**Kick-off: penguin delivery robot**

We are to develop a wheeled indoor delivery robot in the shape of a penguin. The customer runs hotels and serviced offices, operates the machines itself and pays for their repairs. Staff lose hours carrying food and parcels to rooms. Guests should know it for a penguin from across a lobby: round body, beak, two flippers, and a face that can change its expression. We plan 500 a year.

**What it carries**
- 10 kg, in a closed compartment of at least 20 litres.
- The compartment opens by itself for the recipient within 3 s. The door may push a person with no more than 25 N.
- Shut, it withstands a 200 N pull.

**Where it goes**
- It finds its own way at 1 m/s and must stop before an open stair.
- Clear doorways are 900 mm wide. It must turn on the spot in a 1.2 m corridor.
- Ramps of 1:12, up, down and parked; sills of 12 mm.
- At most 850 mm tall and 65 kg empty, so that two people can lift it.
- Indoors only, IP21: drips and spilled drinks.

**Power**
- 10 hours on a charge, and a full charge within 8 hours.
- It docks by itself on the customer's existing chargers: 29.2 V, 5 A, two contacts 36 mm apart and 40 mm above the floor.

**When things go wrong**
- A stop button must cut wheels and door, even after a single fault.
- With a dead battery, one person must be able to push it aside and take out the delivery, without tools.
- Battery and fuses are changed with the robot standing on its wheels.

We have our own machining, sheet-metal, painting and assembly shops. Regular suppliers do mouldings, castings, extrusions, forgings, rubber, foam, springs, plating and circuit boards.

## Design

## What the corridors ask of it

I plan for 55 kg empty, so 65 kg laden. I estimate the centre of mass 100 mm behind the front axle and about 230 mm high when laden.

- **1:12 ramp:** 65 × 9.81 × 0.083 = 53 N. On 150 mm wheels that is 2.0 N m at each of two.
- **12 mm sill:** the edge lies 41 mm ahead of the axle. With 170 N on a front wheel, climbing takes 170 × 0.041 = 7 N m.
- **Stair:** at 4 N m a wheel the robot brakes with 107 N, or 1.6 m/s². From 1 m/s it stops in 305 mm, plus 100 mm for 0.1 s of reaction.
- **Energy:** 10 h at an average of 75 W is 750 Wh.

## Choices that shape the penguin

| Question | Taken | Weighed against it | Why that loses |
|---|---|---|---|
| Wheels | Two driven in front, two castors behind | Driven pair amidships, castors at both ends | Undriven wheels meet the sill first and need a push of 0.65 of their load |
| Drive | Motors in the hubs | Inline gearmotors inboard | Beside the battery tray only (204 − 91.4)/2 = 56 mm is left on each side |
| Door | Parallel linkage | Hinge at one edge | A door 420 mm long swings 420 mm into the corridor; the linkage moves it out by 181 at most |
| Skin | Moulded shells | Thermoformed shells | Bosses, ledges and rim rebates would have to be bonded on |
| Flippers | Soft foam | Rigid mouldings | 50 N at the tip of a rigid 150 mm flipper puts 7.5 N m into the shell; foam folds at about 3 (estimate, to be tested) |

The robot steers by the difference of its wheel speeds, about a point 96 mm ahead of the body's origin. The brakes' knob on the back sweeps the widest circle, about 1,000 mm.

## Front wheels that climb, brake and let go

Each hub motor gives 4 N m rated and 10 N m peak, which covers the torque for ramp and sill. A spring-applied brake of 4 N m holds whenever its current is off. Parked on the ramp, both wheels need 4 N m together and have 8.

A leading arm carries each wheel. Its pivot lies 82 mm behind the axle, so braking lifts the nose about as much as the weight shift dips it. The spring stands 134 mm from the pivot: 4.7 N/mm there is 4.7 × (134/82)² = 12.6 N/mm at the wheel. Travel is 7 mm down and 13 up. Three acetal skids, 25 mm above the floor, catch a tilt at about 10°.

Backing up, the castors swing forward and the wheelbase shrinks from 214 to 174 mm. The controller therefore backs at no more than 0.3 m/s.

## One dark belt for all the low sensors

The egg is split at the waist, where a black acrylic band passes infrared. The laser scanner looks through it 239 mm above the floor. Six time-of-flight sensors look 30° down through it and meet the floor 430 mm beyond the skin. Four of them face forward: the middle two look about 670 mm ahead of the front axle, the corner ones about 580. The other two face backward. Rubber boots keep the band's reflections out of them. Two ultrasonic sensors watch the rear.

## A door that carries a flipper

The right flipper sits on the door and travels with it. A worm gearmotor turns an upright shaft with two arms; a guide link keeps the panel parallel to the flank. A coupling slips at 3 N m, so the panel pushes with 3/0.201 = 15 N along its path. At 60°/s the 110° take 1.8 s.

An 8 mm solenoid bolt locks the door. At 200 N, 15 mm above its guide, it bends at 200 × 15.3/50.3 = 61 MPa, low for stainless steel.

## Steel below, aluminium above, plastic outside

The bottom plate and deck carry wheels and castors; six pillars join them. Four posts carry the head plate with computer, display and door motor.

| Pieces | Material | Process at 500 a year |
|---|---|---|
| Shells, door skin, bin, service cover, beak, hood, cowl, hub caps | ABS | Injection moulded; drafted walls, slides for side windows |
| Bezel; face cover | PC-ABS; clear PC | Injection moulded along the face's axis |
| Bands | Acrylic | Laser-cut, formed hot |
| Flippers | Foam | Moulded; turned 6061 anchors bonded in |
| Bottom plate, deck, castor arms | S355 | Laser-cut; arms folded |
| Battery tray, strap and clamp, guide link, striker | S235 | Laser-cut, folded where needed; striker's ramp milled |
| Head plate, bulkhead, door panel, hatch, drip roof, brackets | 5052-H32 | Laser-cut, folded where needed |
| Drums, wheel covers, swivel housings, bearing pucks | 6061-T6 | Turned; bearing seats in one chucking |
| Suspension arms; door arms | 6061-T6 | Milled; laser-cut and reamed |
| Axles, castor stems | C45 | Turned |
| Clevises, damper mounts, posts | 6063-T6 | Sawn from extrusions |
| Door shaft, pins | Stainless 303 | Turned |
| Pillars, ties, spacers | 11SMnPb30 | Sawn or turned bar |
| Tyres, sensor boots | Natural rubber | Pressed |
| Skids, battery runners, dock block | Acetal | Turned or sawn |
| Gaskets, pads | Foam | Die-cut |

The volume pays for moulds but not for stamping dies, so flat work stays on the laser.

## Power that fails safe

The battery is a 25.6 V, 30 Ah lithium iron phosphate pack, low between the wheels. The stop button has two contacts, each dropping one of two relays in series that feed wheels and door. One contact also takes the driver's torque off; the other carries the brakes' current. A third relay, held by the first contact, lies in that current too, so either contact lets the brakes fall.

The dock strips' undersides stand at 62 − 20 − 2 = 40 mm, 36 mm apart.

Motor leads leave through the hollow axles and swing with the arms, through waists in plate and tray. Head leads run down a rear post. The hatch's leads end in one plug, and the cameras unplug behind it.

## Built from the deck, opened from the back

The deck comes first, with posts, sensors, castors and control board. Door shaft, bin, door and head plate follow, then the base with wheels and bulkhead. The dome drops over the frame and is screwed from below; the lower shell comes up from beneath.

For a battery change, four M4 screws free the service cover and four M6 the clamp. The pack's own lead is unplugged. The pack then draws out backward on acetal runners.

One yellow knob in the service cover lifts both brakes by cable.

## Check against the brief

- **10 kg, 20 litres:** met on volume; the bin's floor under 10 kg is to be tested. 251 × 238 × 396 mm on average, less the corners, is 23 litres. At its foot, the open door's front edge still stands in front of the rear 55 mm of the mouth.
- **Door time:** met, 0.1 s for the bolt and 1.8 s for the door, of 3 s. **Push:** missed near full reach and near shut. It is 15 N along the path, but straight outward it passes 25 N from 141 mm out, where the arms' lever falls below 3/25 = 0.12 m. The skin needs sprung standoffs that yield inward below 25 N and trip a switch that stops the motor, as the upper ones, 30 mm long, can't take up the last 40 mm; their travel is to be worked out. Lengthwise, the door's edges pass 25 N within 100 mm of shut; inward, the panel does near full reach. Both need soft strips with switches, not designed yet.
- **200 N pull:** the bolt holds; the skin's inserts, the panel, its screws and the arms' shaft are to be tested.
- **1 m/s:** met; 780°/s on a 75 mm radius is 1.02 m/s. Finding its own way is to be tested.
- **Stair:** met straight ahead on the level, 405 mm against at least 580, and backing down a ramp, 0.3²/(2 × 0.44) + 0.03 = 0.13 m against 0.43; turning beside an edge is to be tested, as no stair sensor looks sideways. Each flank needs one; its place on the door's side is to be worked out. Down a 1:12 ramp braking falls to 0.83 m/s², and from 1 m/s the stop alone would take 605 mm. The controller therefore slows to 0.7 m/s before every ramp down on its map; with the reaction, that stops in 295 + 70 = 365 mm.
- **900 mm doorway:** met. The body is 660 mm wide, and the flippers, 150 mm long, stand out 90 mm each: 840 in all, which leaves (900 − 840)/2 = 30 mm on each side; steering within that is to be tested. At 270 mm long they would span 1,025, and their tips would brush the frame and fold; repeated knocks could tear the coreless foam off its anchors. Whether the short ones still read from across a lobby must be tried. A fold at 3 N m pulls on a flipper's two bonded anchors with about 3/0.015 = 200 N, or 0.14 MPa on 1,400 mm² of foam; that bond is to be tested.
- **1.2 m corridor:** met, about 1,000 mm.
- **Ramp:** met on torque, up and parked, and on grip: locked wheels hold to 7.3° at a friction of 0.5, against 4.8°; down, only at the reduced speed above.
- **12 mm sill:** to be tested. The front wheels have the torque, but need a grip of 0.65 at the edge or some run-up, and the castors hang on the edge unless it is crossed at 0.3 m/s or more.
- **Changing face:** met by the display behind the clear face cover, whose paint leaves the eyes free.
- **Height:** met, 750 mm. **Mass:** estimated at 55 kg, to be weighed.
- **IP21:** to be tested. The wheel wells are open to the floor and let in a 12.5 mm ball, which the 2 forbids: missed there, until guards with smaller gaps close the space above.
- **10 hours:** 768/75 = 10.2 h, with almost no reserve; to be tested. A pack that has lost 3% of its capacity falls short, so it must be larger or the robot draw less. **Charge:** 30 Ah at 5 A is 6 h plus the tail; what the computer draws on the dock lengthens it, so it is to be tested. At its full 35 W that would make 30/(5 − 35/25.6) = 8.3 h, so the computer must sleep there until the pack is full.
- **Dock:** the contacts fit, 36 mm apart and 40 mm up; backing onto them unaided is to be tested.
- **Stop button:** two relays in series cut the power even if one contact or relay sticks; to be tested. If the brakes' contact sticks, the third relay still cuts their current. Without it only the controller could drop them, and on a ramp the robot could roll away.
- **Dead robot:** pushing it aside is met: the brakes' knob takes about 40 N, and the robot then rolls with about 15, or 68 up a ramp. Taking out the delivery without tools is missed: the latch's release lies behind the screwed service cover, and its knob still needs a worked-out stroke. The knob must move outside the cover and turn only with a key that staff carry, or any passer-by could take the delivery; we must ask the customer whether a key counts as a tool.
- **Battery on its wheels:** met; the pack, 86 × 103 mm, passes the window of 300 × 118. **Fuses:** to be tested; the window ends 150 mm from the middle, and the power board reaches from 78 to 212. The fuses, not drawn yet, must sit on its inner half. Wheels and suspension need a hoist.

The model that follows is still without the yielding door skin, the door's soft strips, the flanks' stair sensors, the wheel wells' guards, the fuses and the keyed release. No guest should meet the robot until the door yields, both flanks watch for stairs, and tests show that it slows down for descents and that either contact drops the brakes. Flippers, release knob and charging must be right before the series starts.

design.py (build123d, millimetres) builds the pieces and their assembly, and ends with product, the parts list, where each made piece names the folder of its shop programs. Its other words: bodies: what moves as one, the first standing still; joins: how the copies of a body hold; joints: a tree, each at 0 in the pose drawn; stops: copies that meet at the end of a range; loops: pins that close a linkage; couples: gears, screws, belts and cables; rolls: how it runs on the floor; springs: their two ends; cables: drawn only; order: each copy with the way it comes from, and how far; show: about six seconds of the product at work; along: threaded on before the wire is fixed; carries: the load of its use; yearly: how many are made in a year; spec: the ratings, loads, sizes and flows of such a product; drives: what moves each axis; tools: tool points with their payload. Part 1 of 5:

FILE: design.py
"""Penguin delivery robot. The face looks along -y and the door lies on -x."""

from bisect import bisect
from collections import defaultdict, namedtuple
from functools import cache
from math import atan2, comb, copysign, cos, degrees, hypot, pi, radians, sin, tan

from build123d import *


# ---------------------------------------------------------------- skin
HEIGHT, WAIST_Z, BELLY_Z = 750, 242, 50
WALL, BAND_PLAY = 4.2, 1.5
FULLNESS = 2.8  # of every level section: 2 would be an ellipse
WAIST = (330, -347, 378)  # half width, front, back
# Control rows (z, half width, front, back) of the curves from the waist to the crown and to the belly
DOME = [(WAIST_Z, *WAIST), (389, *WAIST), (484, 259, -270, 331), (648, 257, -238, 328), (718, 248, -153, 318),
        (749, 138, -27, 263), (HEIGHT, 8, 100, 116)]
BOWL = [(WAIST_Z, *WAIST), (156, *WAIST), (87, 309, -319, 367), (53, 278, -271, 323), (BELLY_Z, 193, -215, 243)]
BAND_H, BAND_T, BAND_SUNK, BAND_LAP = 25, 2, 3, 5
RIM_UP, RIM_DOWN = WAIST_Z + BAND_H / 2, WAIST_Z - BAND_H / 2
SEAM, TAPE = 3, 0.15
# The door's seam as (y, z), from the front edge at the waist over the top, and back under the bottom
DOOR_TOP = [(-209, WAIST_Z), (-201, 325), (-178, 410), (-142, 500), (-119, 540), (-90, 565), (-45, 579), (20, 587), (90, 593),
            (150, 596), (183, 586), (198, 555), (204, 480), (208, 360), (212, WAIST_Z)]
DOOR_BOTTOM = [DOOR_TOP[-1], (203, 203), (172, 168), (110, 149), (30, 144), (-50, 144), (-120, 148), (-165, 158), (-194, 183),
               (-206, 215), DOOR_TOP[0]]
DOOR_STRIP_T = 1
DOOR_STRIP_DRAFT = 5  # of the flanks of its groove
PANEL_X = -241  # outer face of the door's inner panel
DOOR_BOSSES = [(-70, 465, 30), (105, 465, 30), (-85, 290, 60), (105, 290, 60)]  # (y, z, standoff)

FACE_LEAN = 28
FACE = Plane((0, -280, 509), x_dir=(1, 0, 0), z_dir=(0, -cos(radians(FACE_LEAN)), sin(radians(FACE_LEAN))))
FACE_HALF, FACE_UP, FACE_DOWN, FACE_FULLNESS = 195, 166, 127, (2.5, 3.2)
BEZEL_W, LEDGE_W, LEDGE_DEPTH, COVER_DEPTH, COVER_T, COVER_INSET = 22, 6, 2, 8, 3, 14
CAMERA_AT, CAMERA_D, CAMERA_FRONT = (-83, 109), 45, -17
BEAK_AT, BEAK_W, BEAK_H, BEAK_RISE, BEAK_FULLNESS = (0, -66), 76, 46, 13, 1.55
HOOD_DIP, HOOD_W, HOOD_H, HOOD_WALL = 18, 86, 36, 2.5
HOOD_FRONT, HOOD_FILLET, SHIELD_FILLET = 2, 1, 1.5  # its front wall, the round behind it, and the one under its floor
HOOD = Plane((0, -257, 586), x_dir=(1, 0, 0), z_dir=(0, -cos(radians(HOOD_DIP)), -sin(radians(HOOD_DIP))))
VISOR_OUT, VISOR_SIDE, VISOR_T = 4, 1.2, 3
SENSOR_W, SENSOR_H, SENSOR_T, SENSOR_SUNK = 78, 29, 14, 3
SENSOR_PINHOLE, SENSOR_PINHOLE_PITCH = 1.5, 35
SENSOR_WINDOW_AT, SENSOR_WINDOW = (0, 102), (81, 52)  # in the face cover, under the hood
# Both cameras hang on bosses behind the face cover, and lift off with the dome: (across, up) and the height of the bosses' ends
CAMERA_BACK, CAMERA_PITCH, SENSOR_PITCH, SENSOR_BOSS_HEIGHT = -33, 24, 45, -41
CAMERA_BOSSES, SENSOR_BOSSES = ([(u + way * pitch / 2, v) for way in (-1, 1)] for (u, v), pitch in ((CAMERA_AT, 60), ((0, 138), 40)))

FLIPPER_L, FLIPPER_W, FLIPPER_T, FLIPPER_BOW = 150, 90, 38, 8  # they span 840, for doorways of 900
FLIPPER_ROOT, FLIPPER_SWEEP, FLIPPER_DROOP, FLIPPER_TWIST = (298, -39, 363), 20, 34, 10
ANCHOR_PITCH, ANCHOR_AT, ANCHOR_D, ANCHOR_L = 36, (-48, 335), 16, 14

HATCH_LEAN = 13.5  # the flat for the service hatch on the back
HATCH = Plane((0, 313, 587), x_dir=(-1, 0, 0), z_dir=(0, cos(radians(HATCH_LEAN)), sin(radians(HATCH_LEAN))))
HATCH_W, HATCH_H, HATCH_LAP, HATCH_T = 190, 130, 15, 2
HATCH_SCREWS = [(x * 70, y * 57.5) for x in (-1, 1) for y in (-1, 1)]
HATCH_R, HATCH_WINDOW_R, HATCH_FOAM, HATCH_LIFT, SPACER_D = 25, 12, 3, 2, 8  # four spacers set the squeeze of its gasket
HATCH_BACK = HATCH.offset(HATCH_LIFT)
COWL_W, COWL_DROP, COWL_H, COWL_WALL = 46, 27, 14, 2  # over the fan's grille
SERVICE_W, SERVICE_H, SERVICE_Z, SERVICE_LAP, SERVICE_T = 300, 118, 145, (18, 12), 3  # the way to battery and fuses, low on the back
SERVICE_SCREWS = [(x * 159, z) for x in (-1, 1) for z in (115, 185)]
BOSS_D, BOSS_INSET, BOSS_Z, INSERT_D, INSERT_L = 9, 12, 408, 5, 8
BOSS_BEARINGS = (-132, -48, 0, 52, 128)  # round the body, from +x

# ---------------------------------------------------------------- threads and fits
PITCH, CLEAR = {3: 0.5, 4: 0.7, 5: 0.8, 6: 1, 8: 1.25}, {3: 3.4, 4: 4.5, 5: 5.5, 6: 6.6}
BUTTON_HEAD = {3: (5.7, 1.65, 2), 4: (7.6, 2.2, 2.5), 5: (9.5, 2.75, 3), 6: (10.5, 3.3, 4), 8: (14, 4.4, 5)}
NUT, SUNK_HEAD, DEEP_SUNK = {3: (5.5, 2.4), 4: (7, 3.2)}, 9, 0.5  # SUNK_HEAD: ISO 10642 M4
SINKS = {"sink": SUNK_HEAD, "deep sink": SUNK_HEAD + 2 * DEEP_SUNK}
CLINCH_NUTS, CLINCH_STANDOFFS = {4: (5.4, 7.9, 2), 6: (8.75, 11, 4)}, {3: 4.2, 4: 7.1}  # hole, outside, height; hole
# Bore, inner ring, outer ring's face, outside, width
BEARINGS = {6001: (12, 17.1, 23, 28, 8), 6002: (15, 20.4, 26.6, 32, 9), 6204: (20, 28.6, 38.4, 47, 14)}
CLIPS = {6: (12, 0.7), 8: (16, 1)}  # DIN 6799 by groove: outside, thickness
CIRCLIP_GROOVE, CIRCLIP_T = 14.3, 1  # DIN 471 for a 15 mm shaft
PRESS, SLIP, RUN, GLUE, END_PLAY, SETTING = 0.03, 0.01, 0.04, 0.1, 0.2, 1.5  # SETTING: each way in a slot
SEAT_GRIP = 0.02  # N7 on a ball bearing's outer ring, which also lies against a shoulder
SHEET, THIN, PLATE_T, THICK = 3, 2, 5, 6

# ---------------------------------------------------------------- wheels; z runs outboard from the middle of the tread
WHEEL_D, WHEEL_W, RIM_D, TYRE_R, CAP_D = 150, 80, 110, 16, 66
GROOVE_PITCH, GROOVE_W, GROOVE_DEPTH, BEAD_D, BEAD_DEPTH = 16, 3, 2, 118, 1.5
CROWN_R, CROWN_EDGE, CROWN_GROOVE = 90, 11, 2  # the castors' tread
TRACK, REAR_TRACK, DRIVE_Y, REAR_Y, TRAIL = 284, 312, -96, 118, 20
AXLE_Z, SWIVEL_Y, SWEEP_R = WHEEL_D / 2, REAR_Y - TRAIL, TRAIL + 78
DRUM_IN, DRUM_OUT, DRUM_BORE, NOSE_D, NOSE_Z, CAP_WALL = -28, 37, 96, 40, 42, 2
CAP_FILLET, CAP_ROOT = 1, 0.5  # inside its rim, and at the root of its sleeve
OUTER_SEAT, INNER_SEAT, COVER_FLANGE, COVER_PCD, SEAL_D, SEAL_W, SEAL_Z = 31, -25, 4, 103, 26, 7, -42
AXLE_D, AXLE_BODY, AXLE_END, AXLE_FLAT, LEAD_BORE, LEAD_Z, SLEEVE_D = 15, 20, -85, 1, 8, -20, 7
STATOR_D, STATOR_IN, STATOR_L, MAGNET_BORE, ENCODER_D = 84, -13, 34, 85, 50

# ---------------------------------------------------------------- suspension and castors
# The arms lead: reach to pivot height is as wheelbase to the height of the mass, so braking doesn't dip the nose.
PIVOT_Y, PIVOT_Z, PIVOT_D, ARM_X, ARM_W, ARM_R, DROOP, BUMP = -14, 90, 10, 72, 27.7, 13, -5, 9
ARM_REACH, ARM_DROP = PIVOT_Y - DRIVE_Y, PIVOT_Z - AXLE_Z
CLAMP_L, CLAMP_W, CLAMP_T, CLAMP_GAP, CLAMP_PITCH = 50, 27, 10, 0.5, (15, 30)
BRAKE_D, BRAKE_HUB, BRAKE_FLANGE, BRAKE_PITCH, BRAKE_RISE = 88, 50, 2, 44, 20
# One knob on the back lifts both brakes by their levers, through two pull cables: (x, z) of the knob, and the y of its bracket's face
KNOB_AT, KNOB_Y, KNOB_D, KNOB_THREAD, KNOB_STROKE = (-120, 184), 325, 28, 16, 12
KNOB_BRACKET_W, KNOB_FOOT, KNOB_SCREWS = 44, 24, [(KNOB_AT[0] + way * 15, KNOB_Y + 16) for way in (-1, 1)]
LIFTER_R, LIFTER_W, LIFTER_T, LUG_T, LUG_W, PULL_BEND = 66, 8, 3, 3, 10, 40  # a brake's lever, the lugs for its cable, and that cable's bends
CLEVIS_W, CLEVIS_H, CLEVIS_L, CLEVIS_WALL, CLEVIS_PITCH, DOWEL_D, DOWEL_PITCH = 44, 36, 30, 7, 16, 4, 20
DOWEL_SLOT_W, DOWEL_SLOT_L = 4.04, 6  # in the bottom plate, for each clevis's rear dowel
EYE_REACH, EYE_DROP, EYE_D, EYE_PIN, FORK_R, FORK_W, FORK_DEPTH = 134, 6, 12, 6, 8, 12.3, 12  # the damper's eyes
MOUNT_L, MOUNT_H, MOUNT_BASE, MOUNT_EYE, MOUNT_PITCH = 36, 20, 6, 13, 24
DAMPER_D, DAMPER_ROD, SEAT_D, TOP_SEAT, FOOT_SEAT, BUMP_D, BUMP_L = 18, 6, 26, 12, 14, 16, 10
SPRING_D, SPRING_WIRE, SPRING_COILS, SPRING_FREE = 25, 2.5, 7.5, 95
LEG_X, LEG_W, LEG_TOP, LEG_BEND, SPIGOT_D, STUB_FLANGE = -50, 64, 89, 8, 14, 40  # the castor's arm, from the middle of its wheel
SWIVEL_H, SWIVEL_LIP, SWIVEL_BORE, SWIVEL_D, STEM_COLLAR = 37, 2, 41, 58, 44
SWIVEL_FLANGE, SWIVEL_FLANGE_T, SWIVEL_PCD = 88, 8, 74
SKIDS, SKID_D, SKID_Z = [(0, -230), (-95, 255), (95, 255)], 32, 25  # they catch a tilt at 10 degrees

# ---------------------------------------------------------------- frame
PLATE_Z, DECK_Z, HEAD_Z = 62, 205, 555  # undersides of the three plates
PLATE_TOP, DECK_TOP, HEAD_TOP = PLATE_Z + PLATE_T, DECK_Z + SHEET, HEAD_Z + SHEET
DECK_W, DECK_L, DECK_R, DECK_Y, DECK_EDGE = 616, 686, 230, 16, -228
PILLARS = [(side * x, y) for side in (-1, 1) for x, y in ((140, -200), (66, 10), (88, 188))]
POSTS = [(side * x, y) for side in (-1, 1) for x, y in ((120, -156), (140, 205))]
PILLAR_AF, TIE_AF, POST_W, POST_SLOT, POST_LIP, TAP_DEPTH = 10, 7, 20, 6, 1.8, 14
SHELL_SCREWS = [(-42, -194), (42, -194), (-66, 236), (66, 236), (0, 110)]
GROMMET_D, DECK_GROMMETS, HEAD_GROMMETS = 20, [(-92, 268), (92, 268), (120, 268), (-170, -160)], [(105, 200), (135, 165)]
BULK_Y, BULK_W, BULK_TOP, BULK_FOOT, BULK_NOTCH = 200, 450, 201, 29, 92  # the wall between wheels and electrics
BULK_FEET, BULK_GROMMETS = [(x, 218) for x in (-140, -40, 40, 140)], [(-66, 92), (66, 92), KNOB_AT]
BATTERY_W, BATTERY_L, BATTERY_H, BATTERY_LEAD_Z = 86, 450, 103, 70
HANDLE_Z, HANDLE_W, HANDLE_D, HANDLE_OUT = 48, 62, 8, 32  # on the battery's rear end
TRAY_LIFT, TRAY_WALL, TRAY_PLAY, TRAY_X, TRAY_LEG_Y, RUNNER_W, RUNNER_H = 20, 30, 0.7, 23, (-215, -10, 180), 14, 4
LEAD_NOTCH_X, LEAD_NOTCH_Y = TRAY_X + RUNNER_W / 2, (DRIVE_Y - 16, PIVOT_Y - 14)  # where the motors' leads swing with the arms
STRAP_W, STRAP_FOOT, STRAP_HOOK, STRAP_HOLE, STRAP_PITCH = 76, 21, 28, 13, 50
GATE_W, GATE_Z, GATE_PITCH, GATE_WINDOW = 140, 150, (120, 54), (76, 42)  # the battery's rear clamp
FOAM_W, FOAM_L, FOAM_T, FOAM_GAP, FOAM_Z = 64, 18, 6, 4, 26
BATTERY_Y = BULK_Y + SHEET - FOAM_GAP - BATTERY_L / 2
GASKET_T, GASKET_W, GASKET_SQUEEZE = 4, 4, 1.3
BIN_X, BIN_Y, BIN_Z = PANEL_X + SHEET + GASKET_T - GASKET_SQUEEZE, 5, 248
BIN_L, BIN_W, BIN_H, BIN_R, BIN_WALL, BIN_DRAFT = 400, 270, 257, 49, 4, 1.5
BIN_FILLET = 2  # inside its corners, and one wall more outside
GASKET_WINDOW = BIN_W + 2 * BIN_FILLET, BIN_H + 2 * BIN_FILLET, BIN_R + BIN_FILLET  # where the round of the mouth ends
GASKET_OUTLINE = GASKET_WINDOW[0] + 2 * GASKET_W, GASKET_WINDOW[1] + 2 * GASKET_W, GASKET_WINDOW[2] + GASKET_W
BIN_FEET = [(-150, -60), (110, -60), (-90, 65), (90, 65), (-20, 0)]
JAMB_GAP, JAMB_DRAFT, SILL_Z, SILL_SLOPE = 3, 2.5, 188, 36
JAMB_SLOTS = [[(-150, 210), (183, 210), (183, 239), (-150, 239)],
              [(-115, 515), (183, 515), (183, 552), (-68, 552), (-68, 560), (-92, 560), (-108, 547), (-115, 535)]]  # (y, z), for the door's arms

# ---------------------------------------------------------------- door gear
SHAFT_AT, LINK_AT = Vector(-195, 160), Vector(-155, 90)  # the parallelogram's fixed corners
DOOR_REACH, DOOR_ELBOW, DOOR_SWING = Vector(-20, -200), Vector(19, -134), 110
HINGE_AT, GUIDE_AT = SHAFT_AT + DOOR_REACH, LINK_AT + DOOR_REACH
LEVER_Z, LEVER_W, LEVER_T, LEVER_HUB, ELBOW_R, TAIL_L, TAIL_ANGLE = (215, 520), 20, 8, 28, 110, 44, 122
SHAFT_D, SHAFT_BODY, SHAFT_TOP, SHAFT_FLOAT, CROSS_PIN_D = 12, 15, 584, 0.3, 4
HINGE_D, BUSH_FLANGE, BUSH_WALL, LINK_W, LINK_LIFT, LINK_FOOT = 8, 1, 1, 20, 9.4, 22
PANEL_Z = LEVER_Z[0] + LEVER_T + BUSH_FLANGE, LEVER_Z[1] + LEVER_T + BUSH_FLANGE + SHEET
PANEL_FRONT, PANEL_BACK, PANEL_BEND = -146, 155, 4
PUCK_D, PUCK_H, PUCK_PCD = 56, 12, 42
COUPLING_Z, COUPLING_D, COUPLING_L, COUPLING_PIN, MOTOR_LIFT = 571, 28, 26, 7, 40
MOTOR_LEGS, MOTOR_SCREWS = [(x, y) for x in (0, 34) for y in (-36, 36)], [(x, y) for x in (-13, 35) for y in (-15, 15)]
LATCH_AT, LATCH_STROKE, BOLT_D, BOLT_PLAY, LATCH_PITCH = Vector(-215, -110), 8, 8, 2.5, 26
STRIKER_BACK, STRIKER_NOSE, RAMP_ANGLE, RAMP_TIP = 11, 18, 30, 0.5
BOLT_GAP = 1.5  # over the bolt's tip, where the door settles on its arms
STOP_D, BUFFER_D, BUFFER_L = 10, 19, 14

# ---------------------------------------------------------------- electrics
# The cliff sensors stand square to the waist band, look down through it, and meet the floor 430 beyond the skin: bearings round the body
CLIFFS = (-105, -75, -125, -55, 110, 70)
CLIFF_D, CLIFF_FLAT, CLIFF_DIP, CLIFF_LEG, CLIFF_FOOT, CLIFF_STRIP, CLIFF_SCREWS = 12, 5.3, 30, 56, 26, 12, (11, 21)
CLIFF_FLANGE, BOOT_D, BOOT_WALL, BOOT_L, BOOT_SQUEEZE = 2, 16, 1.5, 8, 0.6
DOCK_Y, DOCK_W, DOCK_L, DOCK_H, CONTACT_X, CONTACT_W, DOCK_PITCH = 266, 88, 32, 20, 18, 28, 74
SONAR_X, SONAR_Z, SONAR_D = 200, 170, 16
LIDAR_Y, LIDAR_W, LIDAR_PITCH = -296, 60, 48
DRIVER_AT, DRIVER_SIZE, DRIVER_PITCH, RELEASE_AT = (-152, 124), (140, 80, 32), (120, 60), (-207, 181)  # (x, z) on the bulkhead
COMPUTER_AT, COMPUTER_SIZE, COMPUTER_PITCH = (40, 20), (128, 112, 50), (142, 90)
CONVERTER_AT, CONVERTER_SIZE, CONVERTER_PITCH = (-92, 10), (74, 60, 30), (88, 46)
DISPLAY_V, DISPLAY_N, DISPLAY_SIZE, VESA = -5, -58, (280, 170, 14), 75  # up the face and along its axis; VESA 75
STOP_AT, BUTTON_AT, SOCKET_AT, FAN_AT, SPEAKER_AT = (0, 20), (-20, -30), (20, -30), (55, 12), (-55, 12)  # on the hatch
COUPLER_AT, COUPLER_SIZE, COUPLER_PITCH = Vector(0, 205), (48, 22, 13), 40  # the hatch's socket on the head plate
USB_AT, USB_PORTS, CROWN_CLIP_Y = Vector(-62, 205), {"camera": -9, "depth": 9}, (-100, 30, 160)  # the cameras' socket beside it, and their leads under the dome
CLIP_H, MOTOR_LEAD_X, CLIFF_LEAD_X, LIDAR_LEAD_X, LATCH_LEAD_X, RELEASE_X, RISER_X = 10, 39, (38, 52), 8, -108, -218, 12.7  # the harness
LOW_CLIP_H, ARM_CLIP_Y, CROSSING_X, CROSSING_Y = 4.5, -58, 40, 50  # the brakes' leads on the arms, and the pull cable that crosses over the battery
ROOF_W, ROOF_Z, ROOF_FLANGE, ROOF_L, ROOF_SLOPE = 300, 378, 26, 120, 10  # over the control board
FAN_W, FAN_PITCH, FAN_T = 40, 32, 10
BOARD_T, BOARD_LIFT, BOARD_MARGIN = 1.6, 12, 5
POWER_AT, POWER_SIZE, CONTROL_AT, CONTROL_SIZE = (145, 140), (134, 112), (0, 278), (140, 84)
POWER_PLUGS = {"battery": (58, 30), "drives": (58, -32), "dock": (-59, 29.5), "charger": (-59, 42), "button": (-58, 15), "supply": (-57, 1),
               "signals": (-38, -50), "right brake": (24, -50), "left brake": (39, -50)}
CONTROL_PLUGS = {"latch": (-52, -35), "cliff 3": (-40, -35), "cliff 1": (-29, -35), "sonar 1": (-18, -35), "can": (-5, -35), "lidar": (8, -35),
                 "cliff 2": (31, -35), "cliff 4": (42, -35), "sonar 2": (53, -35), "shut": (-63, -22), "open": (-63, -11), "cliff 5": (-63, 24),
                 "cliff 6": (63, 24), "supply": (61, -20), "signals": (63, 3), "door": (-38, 35), "stop": (-12, 35), "computer": (8, 35),
                 "head": (36, 35)}


# ================================================================ the egg and the tools that cut it
def bezier(rows, t):
    n = len(rows) - 1
    return [sum(comb(n, k) * t**k * (1 - t) ** (n - k) * row[i] for k, row in enumerate(rows)) for i in range(4)]


def level(rows, t, depth):
    """(z, half width, front, back) of the surface that lies depth under the skin."""
    z, *edges = bezier(rows, t)
    dz, *slopes = bezier([[b - a for a, b in zip(p, q)] for p, q in zip(rows, rows[1:])], t)
    normals = [(abs(dz) / hypot(dz, s), abs(s) / hypot(dz, s)) for s in slopes]
    sink = sum(up for _, up in normals) / 3
    return z - copysign(sink, dz) * depth, *(e - way * depth * (1 - sink * up) / out for e, way, (out, up) in zip(edges, (1, -1, 1), normals))


def rim_point(row, bearing):
    z, half, front, back = row
    c, s = cos(radians(bearing)), sin(radians(bearing))
    r = (abs(c) ** FULLNESS + abs(s) ** FULLNESS) ** (-1 / FULLNESS)
    return Vector(half * r * c, (front + back) / 2 + (back - front) / 2 * r * s, z)


def loop(points):
    """A closed smooth curve."""
    points = list(points)
    return Wire([Edge.make_spline(points, periodic=True, parameters=list(range(len(points) + 1)))])


def section(row):
    return loop([rim_point(row, 45 + k * 7.5) for k in range(48)])


def waist_row(inset, z):
    return z, *level(DOME, 0, inset)[1:]


@cache
def egg(depth=0):
    """The body as one solid, depth under its skin."""
    rows = [level(BOWL, k / 10, depth) for k in range(10, 0, -1)] + [level(DOME, k / 24, depth) for k in range(25)]
    return Solid.make_loft([section(row) for row in rows])


@cache
def levels(depth):
    return [level(BOWL, k / 100, depth) for k in range(100, 0, -1)] + [level(DOME, k / 240, depth) for k in range(241)]


def row_at(z, depth):
    rows = levels(depth)
    k = min(max(bisect(rows, (z,)), 1), len(rows) - 1)
    share = (z - rows[k - 1][0]) / (rows[k][0] - rows[k - 1][0])
    return [a + (b - a) * share for a, b in zip(rows[k - 1], rows[k])]


def swell(x, y, z, depth=0):
    """Under 1 inside the egg, over 1 outside."""
    _, half, front, back = row_at(z, depth)
    return abs(x / half) ** FULLNESS + abs((2 * y - front - back) / (back - front)) ** FULLNESS


def reach(start, way, depth, inner=-130, outer=60):
    """The point of a line that lies depth under the skin; way looks out."""
    for _ in range(22):
        mid = (inner + outer) / 2
        inner, outer = (mid, outer) if swell(*(start + way * mid), depth) < 1 else (inner, mid)
    return start + way * inner


def skin_normal(point):
    return Vector([swell(*(point + step)) - swell(*(point - step)) for step in ((2, 0, 0), (0, 2, 0), (0, 0, 2))]).normalized()


def slab(z0, z1):
    return Solid.make_box(1000, 1000, z1 - z0, Plane((-500, -500, z0)))


def drafted(wires):
    return Solid.make_loft(list(wires), ruled=True)


def cone(plane, d, height, draft=1):
    """A pin or boss that stands on the plane, and narrows along its normal by the draft."""
    return Solid.make_cone(d / 2, d / 2 - height * tan(radians(draft)), height, plane)


def rounded_wire(plane, w, h, r, at=(0, 0, 0)):
    with BuildSketch() as outline:
        RectangleRounded(w, h, r)
    return outline.wire().moved(plane.location * Pos(*at))


def face_outline(inset, count=48):
    """Points (across, up) round the face, from the middle of the chin."""
    points = []
    for k in range(count):
        c, s = sin(2 * pi * k / count), -cos(2 * pi * k / count)
        n, high = (FACE_FULLNESS[0], FACE_UP) if s > 0 else (FACE_FULLNESS[1], FACE_DOWN)
        r = (abs(c) ** n + abs(s) ** n) ** (-1 / n)
        points.append(((FACE_HALF - inset * 0.9) * r * c, (high - inset) * r * s))
    return points


def face_point(u, v, depth):
    return reach(FACE.from_local_coords((u, v, 0)), FACE.z_dir, depth)


@cache
def face_loop(inset, depth, rise=0):
    """The face's outline, drawn in by inset and laid at a depth under the skin."""
    return loop(face_point(u, v + rise, depth) for u, v in face_outline(inset))


def flat_loop(inset, height):
    return loop([FACE.from_local_coords((u, v, height)) for u, v in face_outline(inset)])


def ruled(loops, closed=False):
    """A solid of ruled faces from loop to loop: a ring if closed, else with flat lids on its first and last loop."""
    pairs = zip(loops, loops[1:] + loops[:1] * closed)
    faces = [Face.make_surface_from_curves(a.edge(), b.edge()) for a, b in pairs]
    return Solid(Shell(faces + ([] if closed else [Face(loops[0]), Face(loops[-1])]))).fix()


def face_prism(inset):
    """The outline drawn along the face's axis, narrowing inward by the draft."""
    return drafted([flat_loop(inset + 1.4, -130), flat_loop(inset - 1.4, 30)])


def face_plug():
    """The shell's opening for the face, with the ledge that the bezel lies on. Its walls run along y, with draft."""
    ways = [Vector(u, 0, v).normalized() * tan(radians(1)) - Vector(0, 1, 0) for u, v in face_outline(0)]
    rim = list(zip((face_point(u, v, 0) for u, v in face_outline(-0.1)), ways))
    ledge = list(zip((face_point(u, v, LEDGE_DEPTH) for u, v in face_outline(LEDGE_W - 0.2)), ways))
    return ruled([loop(p + w * (p.Y + 440) for p, w in rim), loop(reach(p, w, LEDGE_DEPTH, -10, 10) for p, w in rim),
                  loop(p for p, _ in ledge), loop(p + w * (p.Y + 150) for p, w in ledge)])


def hatch_flat(depth):
    """All that lies behind the flat of the hatch."""
    return Solid.make_box(500, 500, 200, Plane(HATCH.from_local_coords((-250, -250, -depth)), HATCH.x_dir, HATCH.z_dir))


def hatch_plug():
    """The window behind the hatch. Its walls run along y, with draft."""
    w, h = HATCH_W - 2 * HATCH_LAP, (HATCH_H - 2 * HATCH_LAP) * cos(radians(HATCH_LEAN))
    plane = Plane(HATCH.origin, HATCH.x_dir, (0, 1, 0))
    return drafted(rounded_wire(plane, w + y / 30, h + y / 30, HATCH_WINDOW_R, (0, 0, y)) for y in (-30, 150))


def hatch_planes():
    return [HATCH.shift_origin(HATCH.from_local_coords(at)) for at in HATCH_SCREWS]


def door_outline(inset, x, squash=1):
    """squash: of its part under the waist."""
    edges = []
    for points, way, share in ((DOOR_TOP, 1, 1), (DOOR_BOTTOM, -1, squash)):
        curve = Edge.make_spline([Vector(x, y, WAIST_Z + (z - WAIST_Z) * share) for y, z in points], tangents=[(0, 0.03 * way, way), (0, 0.03 * way, -way)], scale=False)
        spots = [k / 40 for k in range(41)]
        moved = [curve @ s + (curve % s).cross(Vector(1, 0, 0)) * inset for s in spots]
        moved[0].Z = moved[-1].Z = WAIST_Z
        edges.append(Edge.make_spline(moved, [curve % 0, curve % 1], scale=False))
    return Wire(edges)


@cache
def door_prism(inset):
    """The door's outline drawn through the flank, narrowing inward by the draft."""
    return drafted([door_outline(inset - 0.8, -350), door_outline(inset + 1.6, -200)])


def band_seat(way):
    """The rebate in a shell's rim: the band is taped into the lower one, and the upper one leads it in with play all round."""
    lip = WAIST_Z + way * (BAND_H / 2 + BAND_LAP) + BAND_PLAY * (way > 0)
    mouth, floor = (BAND_PLAY + 0.4, BAND_PLAY - 0.2) if way > 0 else (0.3, 0.1)
    return drafted([section(waist_row(BAND_SUNK - mouth, WAIST_Z + way * 10)), section(waist_row(BAND_SUNK - floor, lip))])


def service_prism(lap=(0, 0)):
    """The window low on the back, or with a lap its cover's outline. Its walls run along y, with draft."""
    plane, (wide, high) = Plane((0, WAIST[2] - 40, SERVICE_Z), (1, 0, 0), (0, 1, 0)), lap
    return drafted(rounded_wire(plane, SERVICE_W + 2 * wide + y / 30, SERVICE_H + 2 * high + y / 30, 15 + high, (0, 0, y)) for y in (-80, 130))


def back_planes(points):
    """On the skin of the back at (x, z), looking out."""
    on_skin = [reach(Vector(x, WAIST[2], z), Vector(0, 1, 0), 0) for x, z in points]
    return [Plane(point, z_dir=skin_normal(point)) for point in on_skin]


def boss_point(bearing):
    return rim_point(row_at(BOSS_Z, BOSS_INSET), bearing)


def anchor_planes(side):
    """Where a flipper's two anchors meet the skin, looking out; side is -1 on the door."""
    y, z = ANCHOR_AT
    point = reach(Vector(side * WAIST[0], y, z), Vector(side, 0, 0), 0)
    normal = skin_normal(point)
    up = (Vector(0, 0, 1) - normal * normal.Z).normalized()
    points = [reach(point + up * (way * ANCHOR_PITCH / 2), normal, 0) for way in (-1, 1)]
    return [Plane(at, z_dir=skin_normal(at)) for at in points]


def anchor_holes(side):
    return [Solid.make_cylinder(2.75, 12, plane.offset(-8)) for plane in anchor_planes(side)]


def insert_boss(foot, length):
    """A tube for a threaded insert, cored until it meets the wall."""
    bore = Solid.make_cylinder(INSERT_D / 2, INSERT_L + 1, foot.offset(-1)) + cone(foot.offset(INSERT_L), INSERT_D, length, 0.6)
    return cone(foot, BOSS_D, length, -0.6) - bore


# ================================================================ shells
@cache
def upper_room():
    """The hollow of the upper shell, which its bosses stand in."""
    bosses = []
    for bearing in BOSS_BEARINGS:
        foot = Plane(boss_point(bearing))
        out = (boss_point(bearing + 1) - boss_point(bearing - 1)).cross(Vector(0, 0, 1)).normalized()
        tie = Plane(foot.origin + out * 8, out, (0, 0, 1))
        bosses.append(insert_boss(foot, 110) + drafted([Wire.make_rect(9, 1.6, tie.offset(1)), Wire.make_rect(9.6, 2.2, tie.offset(30))]))
    with BuildPart() as room:
        add(egg(WALL))
        add([hatch_flat(WALL), slab(0, WAIST_Z), *bosses], mode=Mode.SUBTRACT)
        add(band_seat(1))
    return room.part


@cache
def make_upper_shell():
    with BuildPart() as shell:
        add(egg())
        add([hatch_flat(0), slab(0, RIM_UP)], mode=Mode.SUBTRACT)
        add(upper_room(), mode=Mode.SUBTRACT)
        add([door_prism(0), face_plug(), hatch_plug(), *anchor_holes(1)], mode=Mode.SUBTRACT)
        add([Solid.make_cylinder(INSERT_D / 2, 8, plane.offset(-6)) for plane in hatch_planes()], mode=Mode.SUBTRACT)
    return shell.part


def floor_openings():
    """Wheel wells, the skids' holes and the slot of the dock contacts, narrowing upward by the draft."""
    tools = []
    for side in (-1, 1):
        x = side * TRACK / 2
        tools.append(cone(Plane((side * REAR_TRACK / 2, SWIVEL_Y, 40)), 2 * SWEEP_R + 1, 50))
        tools.append(drafted(rounded_wire(Plane.XY, 138 + g, 230 + g, 14, (x - side * 20, DRIVE_Y + 34, z)) for g, z in ((1, 40), (-1, 90))))
    tools += [cone(Plane((x, y, 45)), SKID_D + 5, 25) for x, y in SKIDS]
    return [*tools, drafted(rounded_wire(Plane.XY, DOCK_W + g, DOCK_L + g + 2, 4, (0, DOCK_Y + 1, z)) for g, z in ((5, 45), (4, 70)))]


def sonar_planes():
    return back_planes([(side * SONAR_X, SONAR_Z) for side in (-1, 1)])


@cache
def lower_room():
    """The hollow of the lower shell, which the pads under the bottom plate stand in."""
    with BuildPart() as room:
        add(egg(WALL))
        add([slab(WAIST_Z, 800), *(cone(Plane((x, y, BELLY_Z + 2)), 28, PLATE_Z - BELLY_Z - 2, 5) for x, y in SHELL_SCREWS)], mode=Mode.SUBTRACT)
        add(band_seat(-1))
    return room.part


def screw_cups():
    """Their wide holes let the lower shell follow the upper one; the screws clamp plastic, and are tightened to 1 N m."""
    return [cone(Plane((x, y, BELLY_Z - 1)), 20, PLATE_Z - WALL - BELLY_Z + 1, 5) + cone(Plane((x, y, BELLY_Z)), 7.7, 16) for x, y in SHELL_SCREWS]


@cache
def make_lower_shell():
    with BuildPart() as shell:
        add(egg())
        add(slab(RIM_DOWN, 800), mode=Mode.SUBTRACT)
        add(lower_room(), mode=Mode.SUBTRACT)
        add([door_prism(0), service_prism(), *floor_openings()], mode=Mode.SUBTRACT)
        add(screw_cups(), mode=Mode.SUBTRACT)
        add([Solid.make_cylinder(SONAR_D / 2, 12, plane.offset(-8)) for plane in sonar_planes()], mode=Mode.SUBTRACT)
        add([Solid.make_cylinder(INSERT_D / 2, 8, plane.offset(-6)) for plane in back_planes(SERVICE_SCREWS)], mode=Mode.SUBTRACT)
    return shell.part


@cache
def service_inside():
    """The service cover's outline, less the body that it lies on and the hole for the brakes' knob."""
    hole = cone(Plane((KNOB_AT[0], WAIST[2] + 10, KNOB_AT[1]), z_dir=(0, -1, 0)), KNOB_D + 4, 40, -1)
    return service_prism(SERVICE_LAP).cut(egg(-TAPE), hole)


@cache
def make_service_cover():
    with BuildPart() as cover:
        add(egg(-SERVICE_T))
        add(service_inside(), mode=Mode.INTERSECT)
        add([Solid.make_cylinder(CLEAR[4] / 2, 8, plane.offset(-2)) for plane in back_planes(SERVICE_SCREWS)], mode=Mode.SUBTRACT)
    return cover.part


def door_bearing(y):
    """The bearing on the door's flank at which the waist reaches y."""
    return min((110 + k / 20 for k in range(2800)), key=lambda b: abs(rim_point(waist_row(BAND_SUNK, 0), b).Y - y))


def strip_line(start, end, under, count=60):
    """Points along the band between two bearings, that far under its outer face."""
    row, points = waist_row(BAND_SUNK, 0), []
    for k in range(count + 1):
        b = start + (end - start) * k / count
        points.append(rim_point(row, b) - (rim_point(row, b + 0.1) - rim_point(row, b - 0.1)).cross(Vector(0, 0, 1)).normalized() * under)
    return points


def strip(start, end, thickness, height):
    with BuildPart() as band:
        with BuildSketch(Plane.XY.offset(WAIST_Z)):
            with BuildLine():
                outer, inner = Spline(strip_line(start, end, 0)), Spline(strip_line(start, end, thickness))
                Line(outer @ 0, inner @ 0)
                Line(outer @ 1, inner @ 1)
            make_face()
        extrude(amount=height / 2, both=True)
    return band.part


def band_span():
    return door_bearing(DOOR_TOP[0][0] - 0.5) - 360, door_bearing(DOOR_TOP[-1][0] + 0.5)


def door_band_span():
    return door_bearing(DOOR_TOP[-1][0] - SEAM - 0.5), door_bearing(DOOR_TOP[0][0] + SEAM + 0.5)


@cache
def make_waist_band():
    """Black, but clear to the infrared of the scanner and the cliff sensors."""
    return strip(*band_span(), BAND_T, BAND_H + 2 * BAND_LAP)


@cache
def make_door_band():
    return strip(*door_band_span(), DOOR_STRIP_T, BAND_H - 0.6)


def waist_prism(inset, z0, z1):
    return Solid.extrude(Face(section(waist_row(inset, z0))), (0, 0, z1 - z0))


@cache
def door_outside():
    """The egg with the groove of the door's band; its flanks lean, so that the mould shuts at an angle where the groove runs out."""
    floor = BAND_SUNK + DOOR_STRIP_T + 0.1
    flare = 2 * floor * tan(radians(DOOR_STRIP_DRAFT))
    corners = (floor, RIM_DOWN), (floor, RIM_UP), (-floor, RIM_UP + flare), (-floor, RIM_DOWN - flare)
    return egg() - Solid.make_loft([Wire.make_polygon([rim_point(waist_row(*corner), bearing) for corner in corners]) for bearing in range(111, 250, 3)])


def door_seats():
    return [Plane((PANEL_X - length, y, z), z_dir=(-1, 0, 0)) for y, z, length in DOOR_BOSSES]


@cache
def door_inside():
    """The door's outline, less the room behind the skin, with the bosses and the backing of the groove."""
    backing = slab(RIM_DOWN - 3, RIM_UP + 3) - waist_prism(WALL + 2.2, RIM_DOWN - 4, RIM_UP + 4)
    with BuildPart() as inner:
        add(door_prism(SEAM))
        add(egg(WALL).cut(backing, *(insert_boss(seat, 25) for seat in door_seats())), mode=Mode.SUBTRACT)
    return inner.part


@cache
def make_door_skin():
    with BuildPart() as door:
        add(door_outside())
        add(door_inside(), mode=Mode.INTERSECT)
        add(anchor_holes(-1), mode=Mode.SUBTRACT)
    return door.part


def flipper_plane(side):
    """x runs to the tip, and z through the blade."""
    sweep, droop = radians(FLIPPER_SWEEP), radians(FLIPPER_DROOP)
    x, y, z = FLIPPER_ROOT
    along = Vector(side * cos(sweep) * cos(droop), -sin(sweep) * cos(droop), -sin(droop))
    return Plane((side * x, y, z), along, Vector(-side * sin(sweep), -cos(sweep), 0).rotate(Axis((0, 0, 0), along), side * FLIPPER_TWIST))


@cache
def flipper_blade(side):
    plane, sections = flipper_plane(side), []
    for k in range(25):
        s = -cos(radians(3 + 174 * k / 24))
        size, bow = (1 - abs(s) ** 2.1) ** 0.5 * (1 - 0.06 * s), side * FLIPPER_BOW * (1 - s * s)
        turns = [2 * pi * (i + 2.5) / 16 for i in range(16)]
        sections.append(loop(plane.from_local_coords(((s + 1) * FLIPPER_L / 2, bow + FLIPPER_W / 2 * size * cos(t), FLIPPER_T / 2 * size * sin(t))) for t in turns))
    return Solid.make_loft(sections)


ANCHOR, ANCHOR_ROOM = ([(0, 0), (d, 0), (d, ANCHOR_L, 1.5), (0, ANCHOR_L)] for d in (ANCHOR_D, ANCHOR_D + GLUE))


def anchor_rooms(side):
    return [plane.location * turned(ANCHOR_ROOM) for plane in anchor_planes(side)]


def flipper(side):
    """Soft skinned foam on two short anchors. A knock folds it at the root with about 3 N m, which is all that the shell has to bear."""
    with BuildPart() as wing:
        add(flipper_blade(side))
        add([egg(-TAPE), *anchor_rooms(side)], mode=Mode.SUBTRACT)
    return wing.part


@cache
def make_right_flipper():
    return flipper(-1)


@cache
def make_left_flipper():
    with BuildPart() as wing:
        add(mirror(make_right_flipper(), Plane.YZ, mode=Mode.PRIVATE))
    return wing.part


# ================================================================ face
BEZEL_FRONT = [(0.4, 0), (LEDGE_W, 0), (BEZEL_W - 3, 4.6), (BEZEL_W, COVER_DEPTH - 1), (BEZEL_W + 0.1, COVER_DEPTH - TAPE)]  # (inset, depth)
BEZEL_BACK = [(BEZEL_W - 6, COVER_DEPTH - TAPE), (LEDGE_W + 1.2, 3), (LEDGE_W + 0.4, LEDGE_DEPTH - TAPE), (1.1, LEDGE_DEPTH - TAPE, 0.6)]


@cache
def make_bezel():
    with BuildPart() as bezel:
        add(ruled([face_loop(*p) for p in BEZEL_FRONT + BEZEL_BACK], closed=True))
    return bezel.part


def face_plane(at, height=0):
    return Plane(FACE.from_local_coords((*at, height)), FACE.x_dir, FACE.z_dir)


def cover_bosses():
    return [face_plane(at, height) for points, height in ((CAMERA_BOSSES, CAMERA_FRONT + CAMERA_BACK), (SENSOR_BOSSES, SENSOR_BOSS_HEIGHT)) for at in points]


@cache
def cover_inside():
    """The cover's outline with its holes, less the room behind it, which the cameras' bosses stand in."""
    window = drafted(rounded_wire(face_plane(SENSOR_WINDOW_AT), *(side + g for side in SENSOR_WINDOW), 3, (0, 0, z)) for g, z in ((0.5, -45), (-0.5, 0)))
    room = egg(COVER_DEPTH + COVER_T).cut(*(insert_boss(foot, 28) for foot in cover_bosses()))
    return face_prism(COVER_INSET).cut(room, cone(face_plane(CAMERA_AT, -45), CAMERA_D + 0.6, 36, 0.5), window)


@cache
def make_face_cover():
    """Clear polycarbonate, painted white on its face; the paint leaves the eyes clear for the display."""
    with BuildPart() as cover:
        add(egg(COVER_DEPTH))
        add(cover_inside(), mode=Mode.INTERSECT)
    return cover.part


def beak_plane():
    return Plane(face_point(*BEAK_AT, COVER_DEPTH), FACE.x_dir, face_normal(BEAK_AT))


def face_normal(at):
    u, v = at
    return (face_point(u + 1, v, 0) - face_point(u - 1, v, 0)).cross(face_point(u, v + 1, 0) - face_point(u, v - 1, 0)).normalized()


def beak_dome(wall):
    plane, sections = beak_plane(), []
    for lift in (-0.25, 0, 0.25, 0.5, 0.7, 0.85, 0.95, 0.995):
        size = (1 - lift * lift) ** 0.5 * (1 - 0.15 * lift) if lift > 0 else 1 - 0.1 * lift
        turns = [2 * pi * (i + 3) / 24 for i in range(24)]
        radii = [size * (abs(cos(t)) ** BEAK_FULLNESS + abs(sin(t)) ** BEAK_FULLNESS) ** (-1 / BEAK_FULLNESS) for t in turns]
        sections.append(loop(plane.from_local_coords(((BEAK_W / 2 - wall) * r * cos(t), (BEAK_H / 2 - wall) * r * sin(t), (BEAK_RISE - wall) * lift)) for r, t in zip(radii, turns)))
    return Solid.make_loft(sections)


@cache
def beak_outside():
    """The dome, with the slit of the mouth."""
    slit = drafted(rounded_wire(beak_plane(), w, h, h / 2 - 0.1, (0, 0, z)) for w, h, z in ((62, 1.4, 0), (63, 2.2, BEAK_RISE + 1)))
    return beak_dome(0) - (slit - beak_dome(1.4))


@cache
def make_beak():
    with BuildPart() as beak:
        add(beak_outside())
        add([beak_dome(3.2), egg(COVER_DEPTH - TAPE)], mode=Mode.SUBTRACT)
    return beak.part


def hood_taper(wall, front):
    """The hood's box: its roof rises to the brow, and its other sides open by the draft."""
    w, h, r, back = HOOD_W - 2 * wall, HOOD_H - 2 * wall, 6 - wall, 110
    return drafted([rounded_wire(HOOD, w, h, r, (0, 0, front)), rounded_wire(HOOD, w + 4, h + 17, r, (0, 6, -back))])


@cache
def hood_outside():
    """The box, which rounds into its shield on the face cover, and the visor along its roof."""
    box, wide, eaves = hood_taper(0, 0), HOOD_W + 2 * VISOR_SIDE, HOOD_H / 2 - HOOD_WALL
    brow = egg(COVER_DEPTH - 3.5) + box.split(HOOD.offset(-10), Keep.BOTTOM)
    root = next(face for face in brow.faces() if face.inner_wires()).inner_wires()[0]
    shield = drafted(rounded_wire(HOOD, HOOD_W + g, 44 + g, 13, (0, -13, z)) for g, z in ((-2, 0), (0, -60))) & brow.fillet(SHIELD_FILLET, root.edges())
    visor = drafted([rounded_wire(HOOD, wide, VISOR_T, 1.2, (0, eaves + VISOR_T / 2, VISOR_OUT)),
                     rounded_wire(HOOD, wide + 4, VISOR_T + 17, 1.2, (0, eaves + VISOR_T / 2 + 6.5, -110))])
    return box.fillet(1.5, box.faces().sort_by(Axis(HOOD.origin, HOOD.z_dir))[-1].edges()) + shield + visor

@cache
def hood_room():
    """The hood's hollow and window, and the cover and bezel that it lies on. The roof ends in a land at the ridge of the bezel."""
    hollow = hood_taper(HOOD_WALL, -HOOD_FRONT)
    hollow = hollow.fillet(HOOD_FILLET, hollow.faces().sort_by(Axis(HOOD.origin, HOOD.z_dir))[-1].edges())
    window = drafted(rounded_wire(HOOD, SENSOR_W - g, SENSOR_H - g, 3, (0, 0, z)) for g, z in ((1.8, -3), (2.1, 3)))
    rim = [(-40, -6), (LEDGE_W, -4), (LEDGE_W, -TAPE), (BEZEL_W - 2.9, 4.6 - TAPE), (BEZEL_W + 0.2, COVER_DEPTH - 1.1), (BEZEL_W + 0.5, 12), (-40, 14)]
    return [hollow, window, egg(COVER_DEPTH - TAPE), ruled([face_loop(*p) for p in rim], closed=True)]


@cache
def make_sensor_hood():
    with BuildPart() as hood:
        add(hood_outside())
        for tool in hood_room():
            add(tool, mode=Mode.SUBTRACT)
    return hood.part


# ================================================================ sketches and holes that many pieces share
UP, DOWN, X, Y = Vector(0, 0, 1), Vector(0, 0, -1), Vector(1, 0, 0), Vector(0, 1, 0)
BELOW, ABOVE = (Align.CENTER, Align.CENTER, Align.MAX), (Align.CENTER, Align.CENTER, Align.MIN)
Bore = namedtuple("Bore", "at along d depth kind")  # kind: drill, ream, sink or deep sink (countersunk), tap, or blind (a tapped hole with a floor)


def bores(points, along, d, depth, kind="drill", z=0):
    return [Bore(Vector(point) + UP * z, along, d, depth, kind) for point in points]


def bore_tools(holes):
    tools = []
    for at, along, d, depth, kind in holes:
        profile = [(0, 0), (d, 0), (d, depth), (0, depth)]
        if kind == "blind":
            core, floor = d - PITCH[d], depth + 3 * PITCH[d]
            profile[3:] = [(core, depth), (core, floor), (0, floor + 0.3 * core)]
        if kind in SINKS:
            profile[1:2] = [(SINKS[kind], 0), (d, (SINKS[kind] - d) / 2)]
        tools.append(Solid.revolve(half_section(profile).face(), 360, Axis.Z).moved(Plane(at, z_dir=along).location))
    return tools


def slots(points, z, angle, d, depth):
    """Holes in which a screw can be set along the angle."""
    with BuildPart() as tools:
        with BuildSketch(Plane.XY.offset(z)):
            with Locations(points):
                SlotCenterToCenter(2 * SETTING, d, angle)
        extrude(amount=depth)
    return tools.part.solids()


def grid(pitch, at=(0, 0)):
    return [Vector(at) + Vector(i * pitch[0] / 2, j * pitch[1] / 2) for i in (-1, 1) for j in (-1, 1)]


def circle_of(count, pcd, at=(0, 0), start=0):
    return [Vector(at) + (X * (pcd / 2)).rotate(Axis.Z, start + 360 * k / count) for k in range(count)]


def chamfered(profile):
    """Corners are (diameter, z) or (diameter, z, chamfer)."""
    corners = []
    for k, (d, z, *size) in enumerate(profile):
        here = Vector(d / 2, z)
        ways = [(Vector(p[0] / 2, p[1]) - here).normalized() for p in (profile[k - 1], profile[(k + 1) % len(profile)])]
        corners += [here + way * size[0] for way in ways] if size else [here]
    return [(round(2 * p.X, 3), round(p.Y, 3)) for p in corners]


def half_section(profile):
    with BuildSketch(Plane.XZ) as section:
        Polygon(*[(d / 2, z) for d, z in chamfered(profile)], align=None)
    return section.sketch


def turned(profile, holes=()):
    with BuildPart() as piece:
        revolve(half_section(profile), Axis.Z)
        if holes:
            add(bore_tools(holes), mode=Mode.SUBTRACT)
    return piece.part


def tube(bore, d, length, z=0):
    return [(bore, z), (d, z), (d, z + length), (bore, z + length)]


def bent_section(plane, points, t, r):
    """A bent sheet seen along its bends: the points follow one face, and the sheet lies to their left."""
    near = [Vector(p) for p in points]
    lefts = [UP.cross(b - a).normalized() for a, b in zip(near, near[1:])]
    mitres = [lefts[0], *((m + n) / (1 + m.dot(n)) for m, n in zip(lefts, lefts[1:])), lefts[-1]]
    far, outer = [p + m * t for p, m in zip(near, mitres)], [m.cross(n).Z > 0 for m, n in zip(lefts, lefts[1:])]
    with BuildSketch(plane) as section:
        with BuildLine():
            FilletPolyline(*near, radius=[r + t * o for o in outer])
            FilletPolyline(*far, radius=[r + t * (not o) for o in outer])
            Line(near[0], far[0])
            Line(near[-1], far[-1])
        make_face()
    return section.sketch


def plan(points, r, plane=Plane.XY):
    """An outline with its corners rounded."""
    with BuildSketch(plane) as outline:
        Polygon(*points, align=None)
        fillet(outline.vertices(), r)
    return outline.sketch


def mirrored(points):
    return [*points, *((-x, y) for x, y in reversed(points))]


# ================================================================ wheels
HUB_BORE, HUB_SEAT, HUB_WIDTH = BEARINGS[6002][0], BEARINGS[6002][3] - SEAT_GRIP, BEARINGS[6002][4]
JOURNAL = HUB_BORE - SLIP  # g6: the inner rings slide on
HUB_SHOULDER, STATOR_OUT, COVER_OUT = 27, STATOR_IN + STATOR_L, DRUM_IN - COVER_FLANGE
DRUM = [(DRUM_BORE, DRUM_IN, 0.5), (RIM_D, DRUM_IN, 0.5), (RIM_D, DRUM_OUT, 1), (NOSE_D, DRUM_OUT), (NOSE_D, NOSE_Z, 0.5), (HUB_SHOULDER, NOSE_Z),
        (HUB_SHOULDER, OUTER_SEAT + HUB_WIDTH), (HUB_SEAT, OUTER_SEAT + HUB_WIDTH), (HUB_SEAT, OUTER_SEAT, 0.5), (DRUM_BORE - 6, OUTER_SEAT),
        (DRUM_BORE - 6, STATOR_OUT + 1), (DRUM_BORE, STATOR_OUT + 1)]
COVER_SCREWS = circle_of(6, COVER_PCD, start=30)
DRUM_HOLES = bores(COVER_SCREWS, UP, 3, 8, "blind", DRUM_IN)
COVER = [(20, SEAL_Z - 1), (42, SEAL_Z - 1, 1), (42, COVER_OUT), (RIM_D - 0.4, COVER_OUT, 0.3), (RIM_D - 0.4, DRUM_IN), (DRUM_BORE - RUN, DRUM_IN),
         (DRUM_BORE - RUN, INNER_SEAT, 0.5), (HUB_SEAT, INNER_SEAT, 0.5), (HUB_SEAT, INNER_SEAT - HUB_WIDTH), (HUB_SHOULDER, INNER_SEAT - HUB_WIDTH),
         (SEAL_D, SEAL_Z + SEAL_W), (SEAL_D, SEAL_Z), (20, SEAL_Z)]
COVER_HOLES = bores(COVER_SCREWS, UP, CLEAR[3], COVER_FLANGE, z=COVER_OUT)
AXLE_NOSE = [(AXLE_BODY, OUTER_SEAT - END_PLAY), (JOURNAL, OUTER_SEAT - END_PLAY), (JOURNAL, OUTER_SEAT + HUB_WIDTH, 0.5), (0, OUTER_SEAT + HUB_WIDTH)]
DRIVE_AXLE = [(LEAD_BORE, AXLE_END + 0.87), (LEAD_BORE + 1, AXLE_END), (JOURNAL, AXLE_END, 1), (JOURNAL, INNER_SEAT),
              (AXLE_BODY + PRESS, INNER_SEAT, 0.3), (AXLE_BODY + PRESS, STATOR_OUT), (24, STATOR_OUT), (24, STATOR_OUT + 4), (AXLE_BODY, STATOR_OUT + 4),
              *AXLE_NOSE, (0, LEAD_Z + 7.4), (LEAD_BORE, LEAD_Z + 5)]
AXLE_FLATS = [(AXLE_D / 2 - AXLE_FLAT, AXLE_END, SEAL_Z - 2), (AXLE_BODY / 2 - AXLE_FLAT, INNER_SEAT, STATOR_OUT)]  # from the axis, from, to
AXLE_HOLES = bores([X * (AXLE_BODY / 2 - AXLE_FLAT)], -X, SLEEVE_D, AXLE_BODY / 2 - AXLE_FLAT, z=LEAD_Z)
SPIGOT_L, CIRCLIP_Z = THICK - 0.3, OUTER_SEAT + HUB_WIDTH
CASTOR_AXLE = [(0, LEG_X - SPIGOT_L), (SPIGOT_D - RUN, LEG_X - SPIGOT_L, 0.5), (SPIGOT_D - RUN, LEG_X), (STUB_FLANGE, LEG_X, 0.3), (STUB_FLANGE, LEG_X + THICK, 0.5),
               (AXLE_BODY - 1, LEG_X + THICK), (AXLE_BODY - 1, INNER_SEAT - HUB_WIDTH), (JOURNAL, INNER_SEAT - HUB_WIDTH), (JOURNAL, CIRCLIP_Z),
               (CIRCLIP_GROOVE, CIRCLIP_Z), (CIRCLIP_GROOVE, CIRCLIP_Z + CIRCLIP_T + 0.1), (JOURNAL, CIRCLIP_Z + CIRCLIP_T + 0.1), (JOURNAL, CIRCLIP_Z + 2.6, 0.3),
               (0, CIRCLIP_Z + 2.6)]
CASTOR_AXLE_HOLES = bores([(0, 0)], UP, 8, 12, "blind", LEG_X - SPIGOT_L)
AXLE_SLEEVE_L, CAP_TOP = OUTER_SEAT - INNER_SEAT, NOSE_Z + 1 + CAP_WALL
CAP = [(CAP_D, DRUM_OUT), (CAP_D - 1, CAP_TOP, 1.5), (0, CAP_TOP), (0, CAP_TOP - CAP_WALL), (NOSE_D + GLUE, CAP_TOP - CAP_WALL), (NOSE_D + 0.3, DRUM_OUT),
       (NOSE_D + 2.6, DRUM_OUT), (NOSE_D + 2.8, CAP_TOP - CAP_WALL), (CAP_D - 4.8, CAP_TOP - CAP_WALL), (CAP_D - 2 * CAP_WALL, DRUM_OUT)]


def tyre_bead():
    """The step in the outer sidewall, round the rim."""
    return [(0, WHEEL_W / 2 - BEAD_DEPTH), (BEAD_D - BEAD_DEPTH, WHEEL_W / 2 - BEAD_DEPTH), (BEAD_D, WHEEL_W / 2), (0, WHEEL_W / 2)]


@cache
def make_tyre():
    with BuildPart() as tyre:
        with BuildSketch(Plane.XZ) as section:
            with Locations(((WHEEL_D + RIM_D + GLUE) / 4, 0)):
                Rectangle((WHEEL_D - RIM_D - GLUE) / 2, WHEEL_W)
            fillet(section.vertices().group_by(Axis.X)[-1], TYRE_R)
            with Locations([(WHEEL_D / 2, k * GROOVE_PITCH) for k in (-1, 0, 1)]):
                SlotOverall(2 * GROOVE_DEPTH, GROOVE_W, mode=Mode.SUBTRACT)
        revolve(axis=Axis.Z)
        revolve(half_section(tyre_bead()), Axis.Z, mode=Mode.SUBTRACT)
    return tyre.part


@cache
def make_castor_tyre():
    """Crowned, so that it swivels on a small patch; two fine grooves run round it."""
    rim, edge = (RIM_D + GLUE) / 2, WHEEL_D / 2 - CROWN_R + (CROWN_R**2 - (WHEEL_W / 2) ** 2) ** 0.5
    with BuildPart() as tyre:
        with BuildSketch(Plane.XZ) as section:
            with BuildLine():
                Polyline((edge, -WHEEL_W / 2), (rim, -WHEEL_W / 2), (rim, WHEEL_W / 2), (edge, WHEEL_W / 2))
                ThreePointArc((edge, WHEEL_W / 2), (WHEEL_D / 2, 0), (edge, -WHEEL_W / 2))
            make_face()
            fillet(section.vertices().group_by(Axis.X)[-1], CROWN_EDGE)
            with Locations([(WHEEL_D / 2, way * GROOVE_PITCH / 2) for way in (-1, 1)]):
                SlotOverall(3, CROWN_GROOVE, mode=Mode.SUBTRACT)
        revolve(axis=Axis.Z)
        revolve(half_section(tyre_bead()), Axis.Z, mode=Mode.SUBTRACT)
    return tyre.part


@cache
def make_wheel_drum():
    """Carries the tyre, the magnets and the outer 6002 bearing."""
    return turned(DRUM, DRUM_HOLES)


@cache
def make_wheel_cover():
    """Carries the inner 6002 bearing, and on a drive wheel the 15 x 26 x 7 seal and the brake's hub."""
    return turned(COVER, COVER_HOLES)


@cache
def make_hub_cap():
    with BuildPart() as cap:
        with BuildSketch(Plane.XZ) as section:
            Polygon(*[(d / 2, z) for d, z in chamfered(CAP)], align=None)
            _, *roots, rim = ShapeList(v for v in section.vertices() if abs(v.Y - CAP_TOP + CAP_WALL) < 0.01).sort_by(Axis.X)
            fillet(roots, CAP_ROOT)
            fillet(section.vertices().sort_by_distance(rim)[0], CAP_FILLET)
        revolve(axis=Axis.Z)
    return cap.part


@cache
def make_drive_axle():
    """One flat takes the clamp and one keys the stator; the motor's lead leaves through the bore."""
    with BuildPart() as axle:
        revolve(half_section(DRIVE_AXLE), Axis.Z)
        for x, start, end in AXLE_FLATS:
            with Locations((x, 0, start)):
                Box(5, AXLE_BODY, end - start, align=(Align.MIN, Align.CENTER, Align.MIN), mode=Mode.SUBTRACT)
        add(bore_tools(AXLE_HOLES), mode=Mode.SUBTRACT)
    return axle.part


@cache
def make_castor_axle():
    """One M8 screw draws its flange against the castor's arm."""
    return turned(CASTOR_AXLE, CASTOR_AXLE_HOLES)


@cache
def make_axle_sleeve():
    return turned(spacer_profile(HUB_BORE, AXLE_SLEEVE_L))


# ================================================================ suspension and castors
ARM_SEAT = -ARM_DROP - AXLE_D / 2 + AXLE_FLAT + CLAMP_GAP
CLAMP_SCREWS = grid(CLAMP_PITCH)
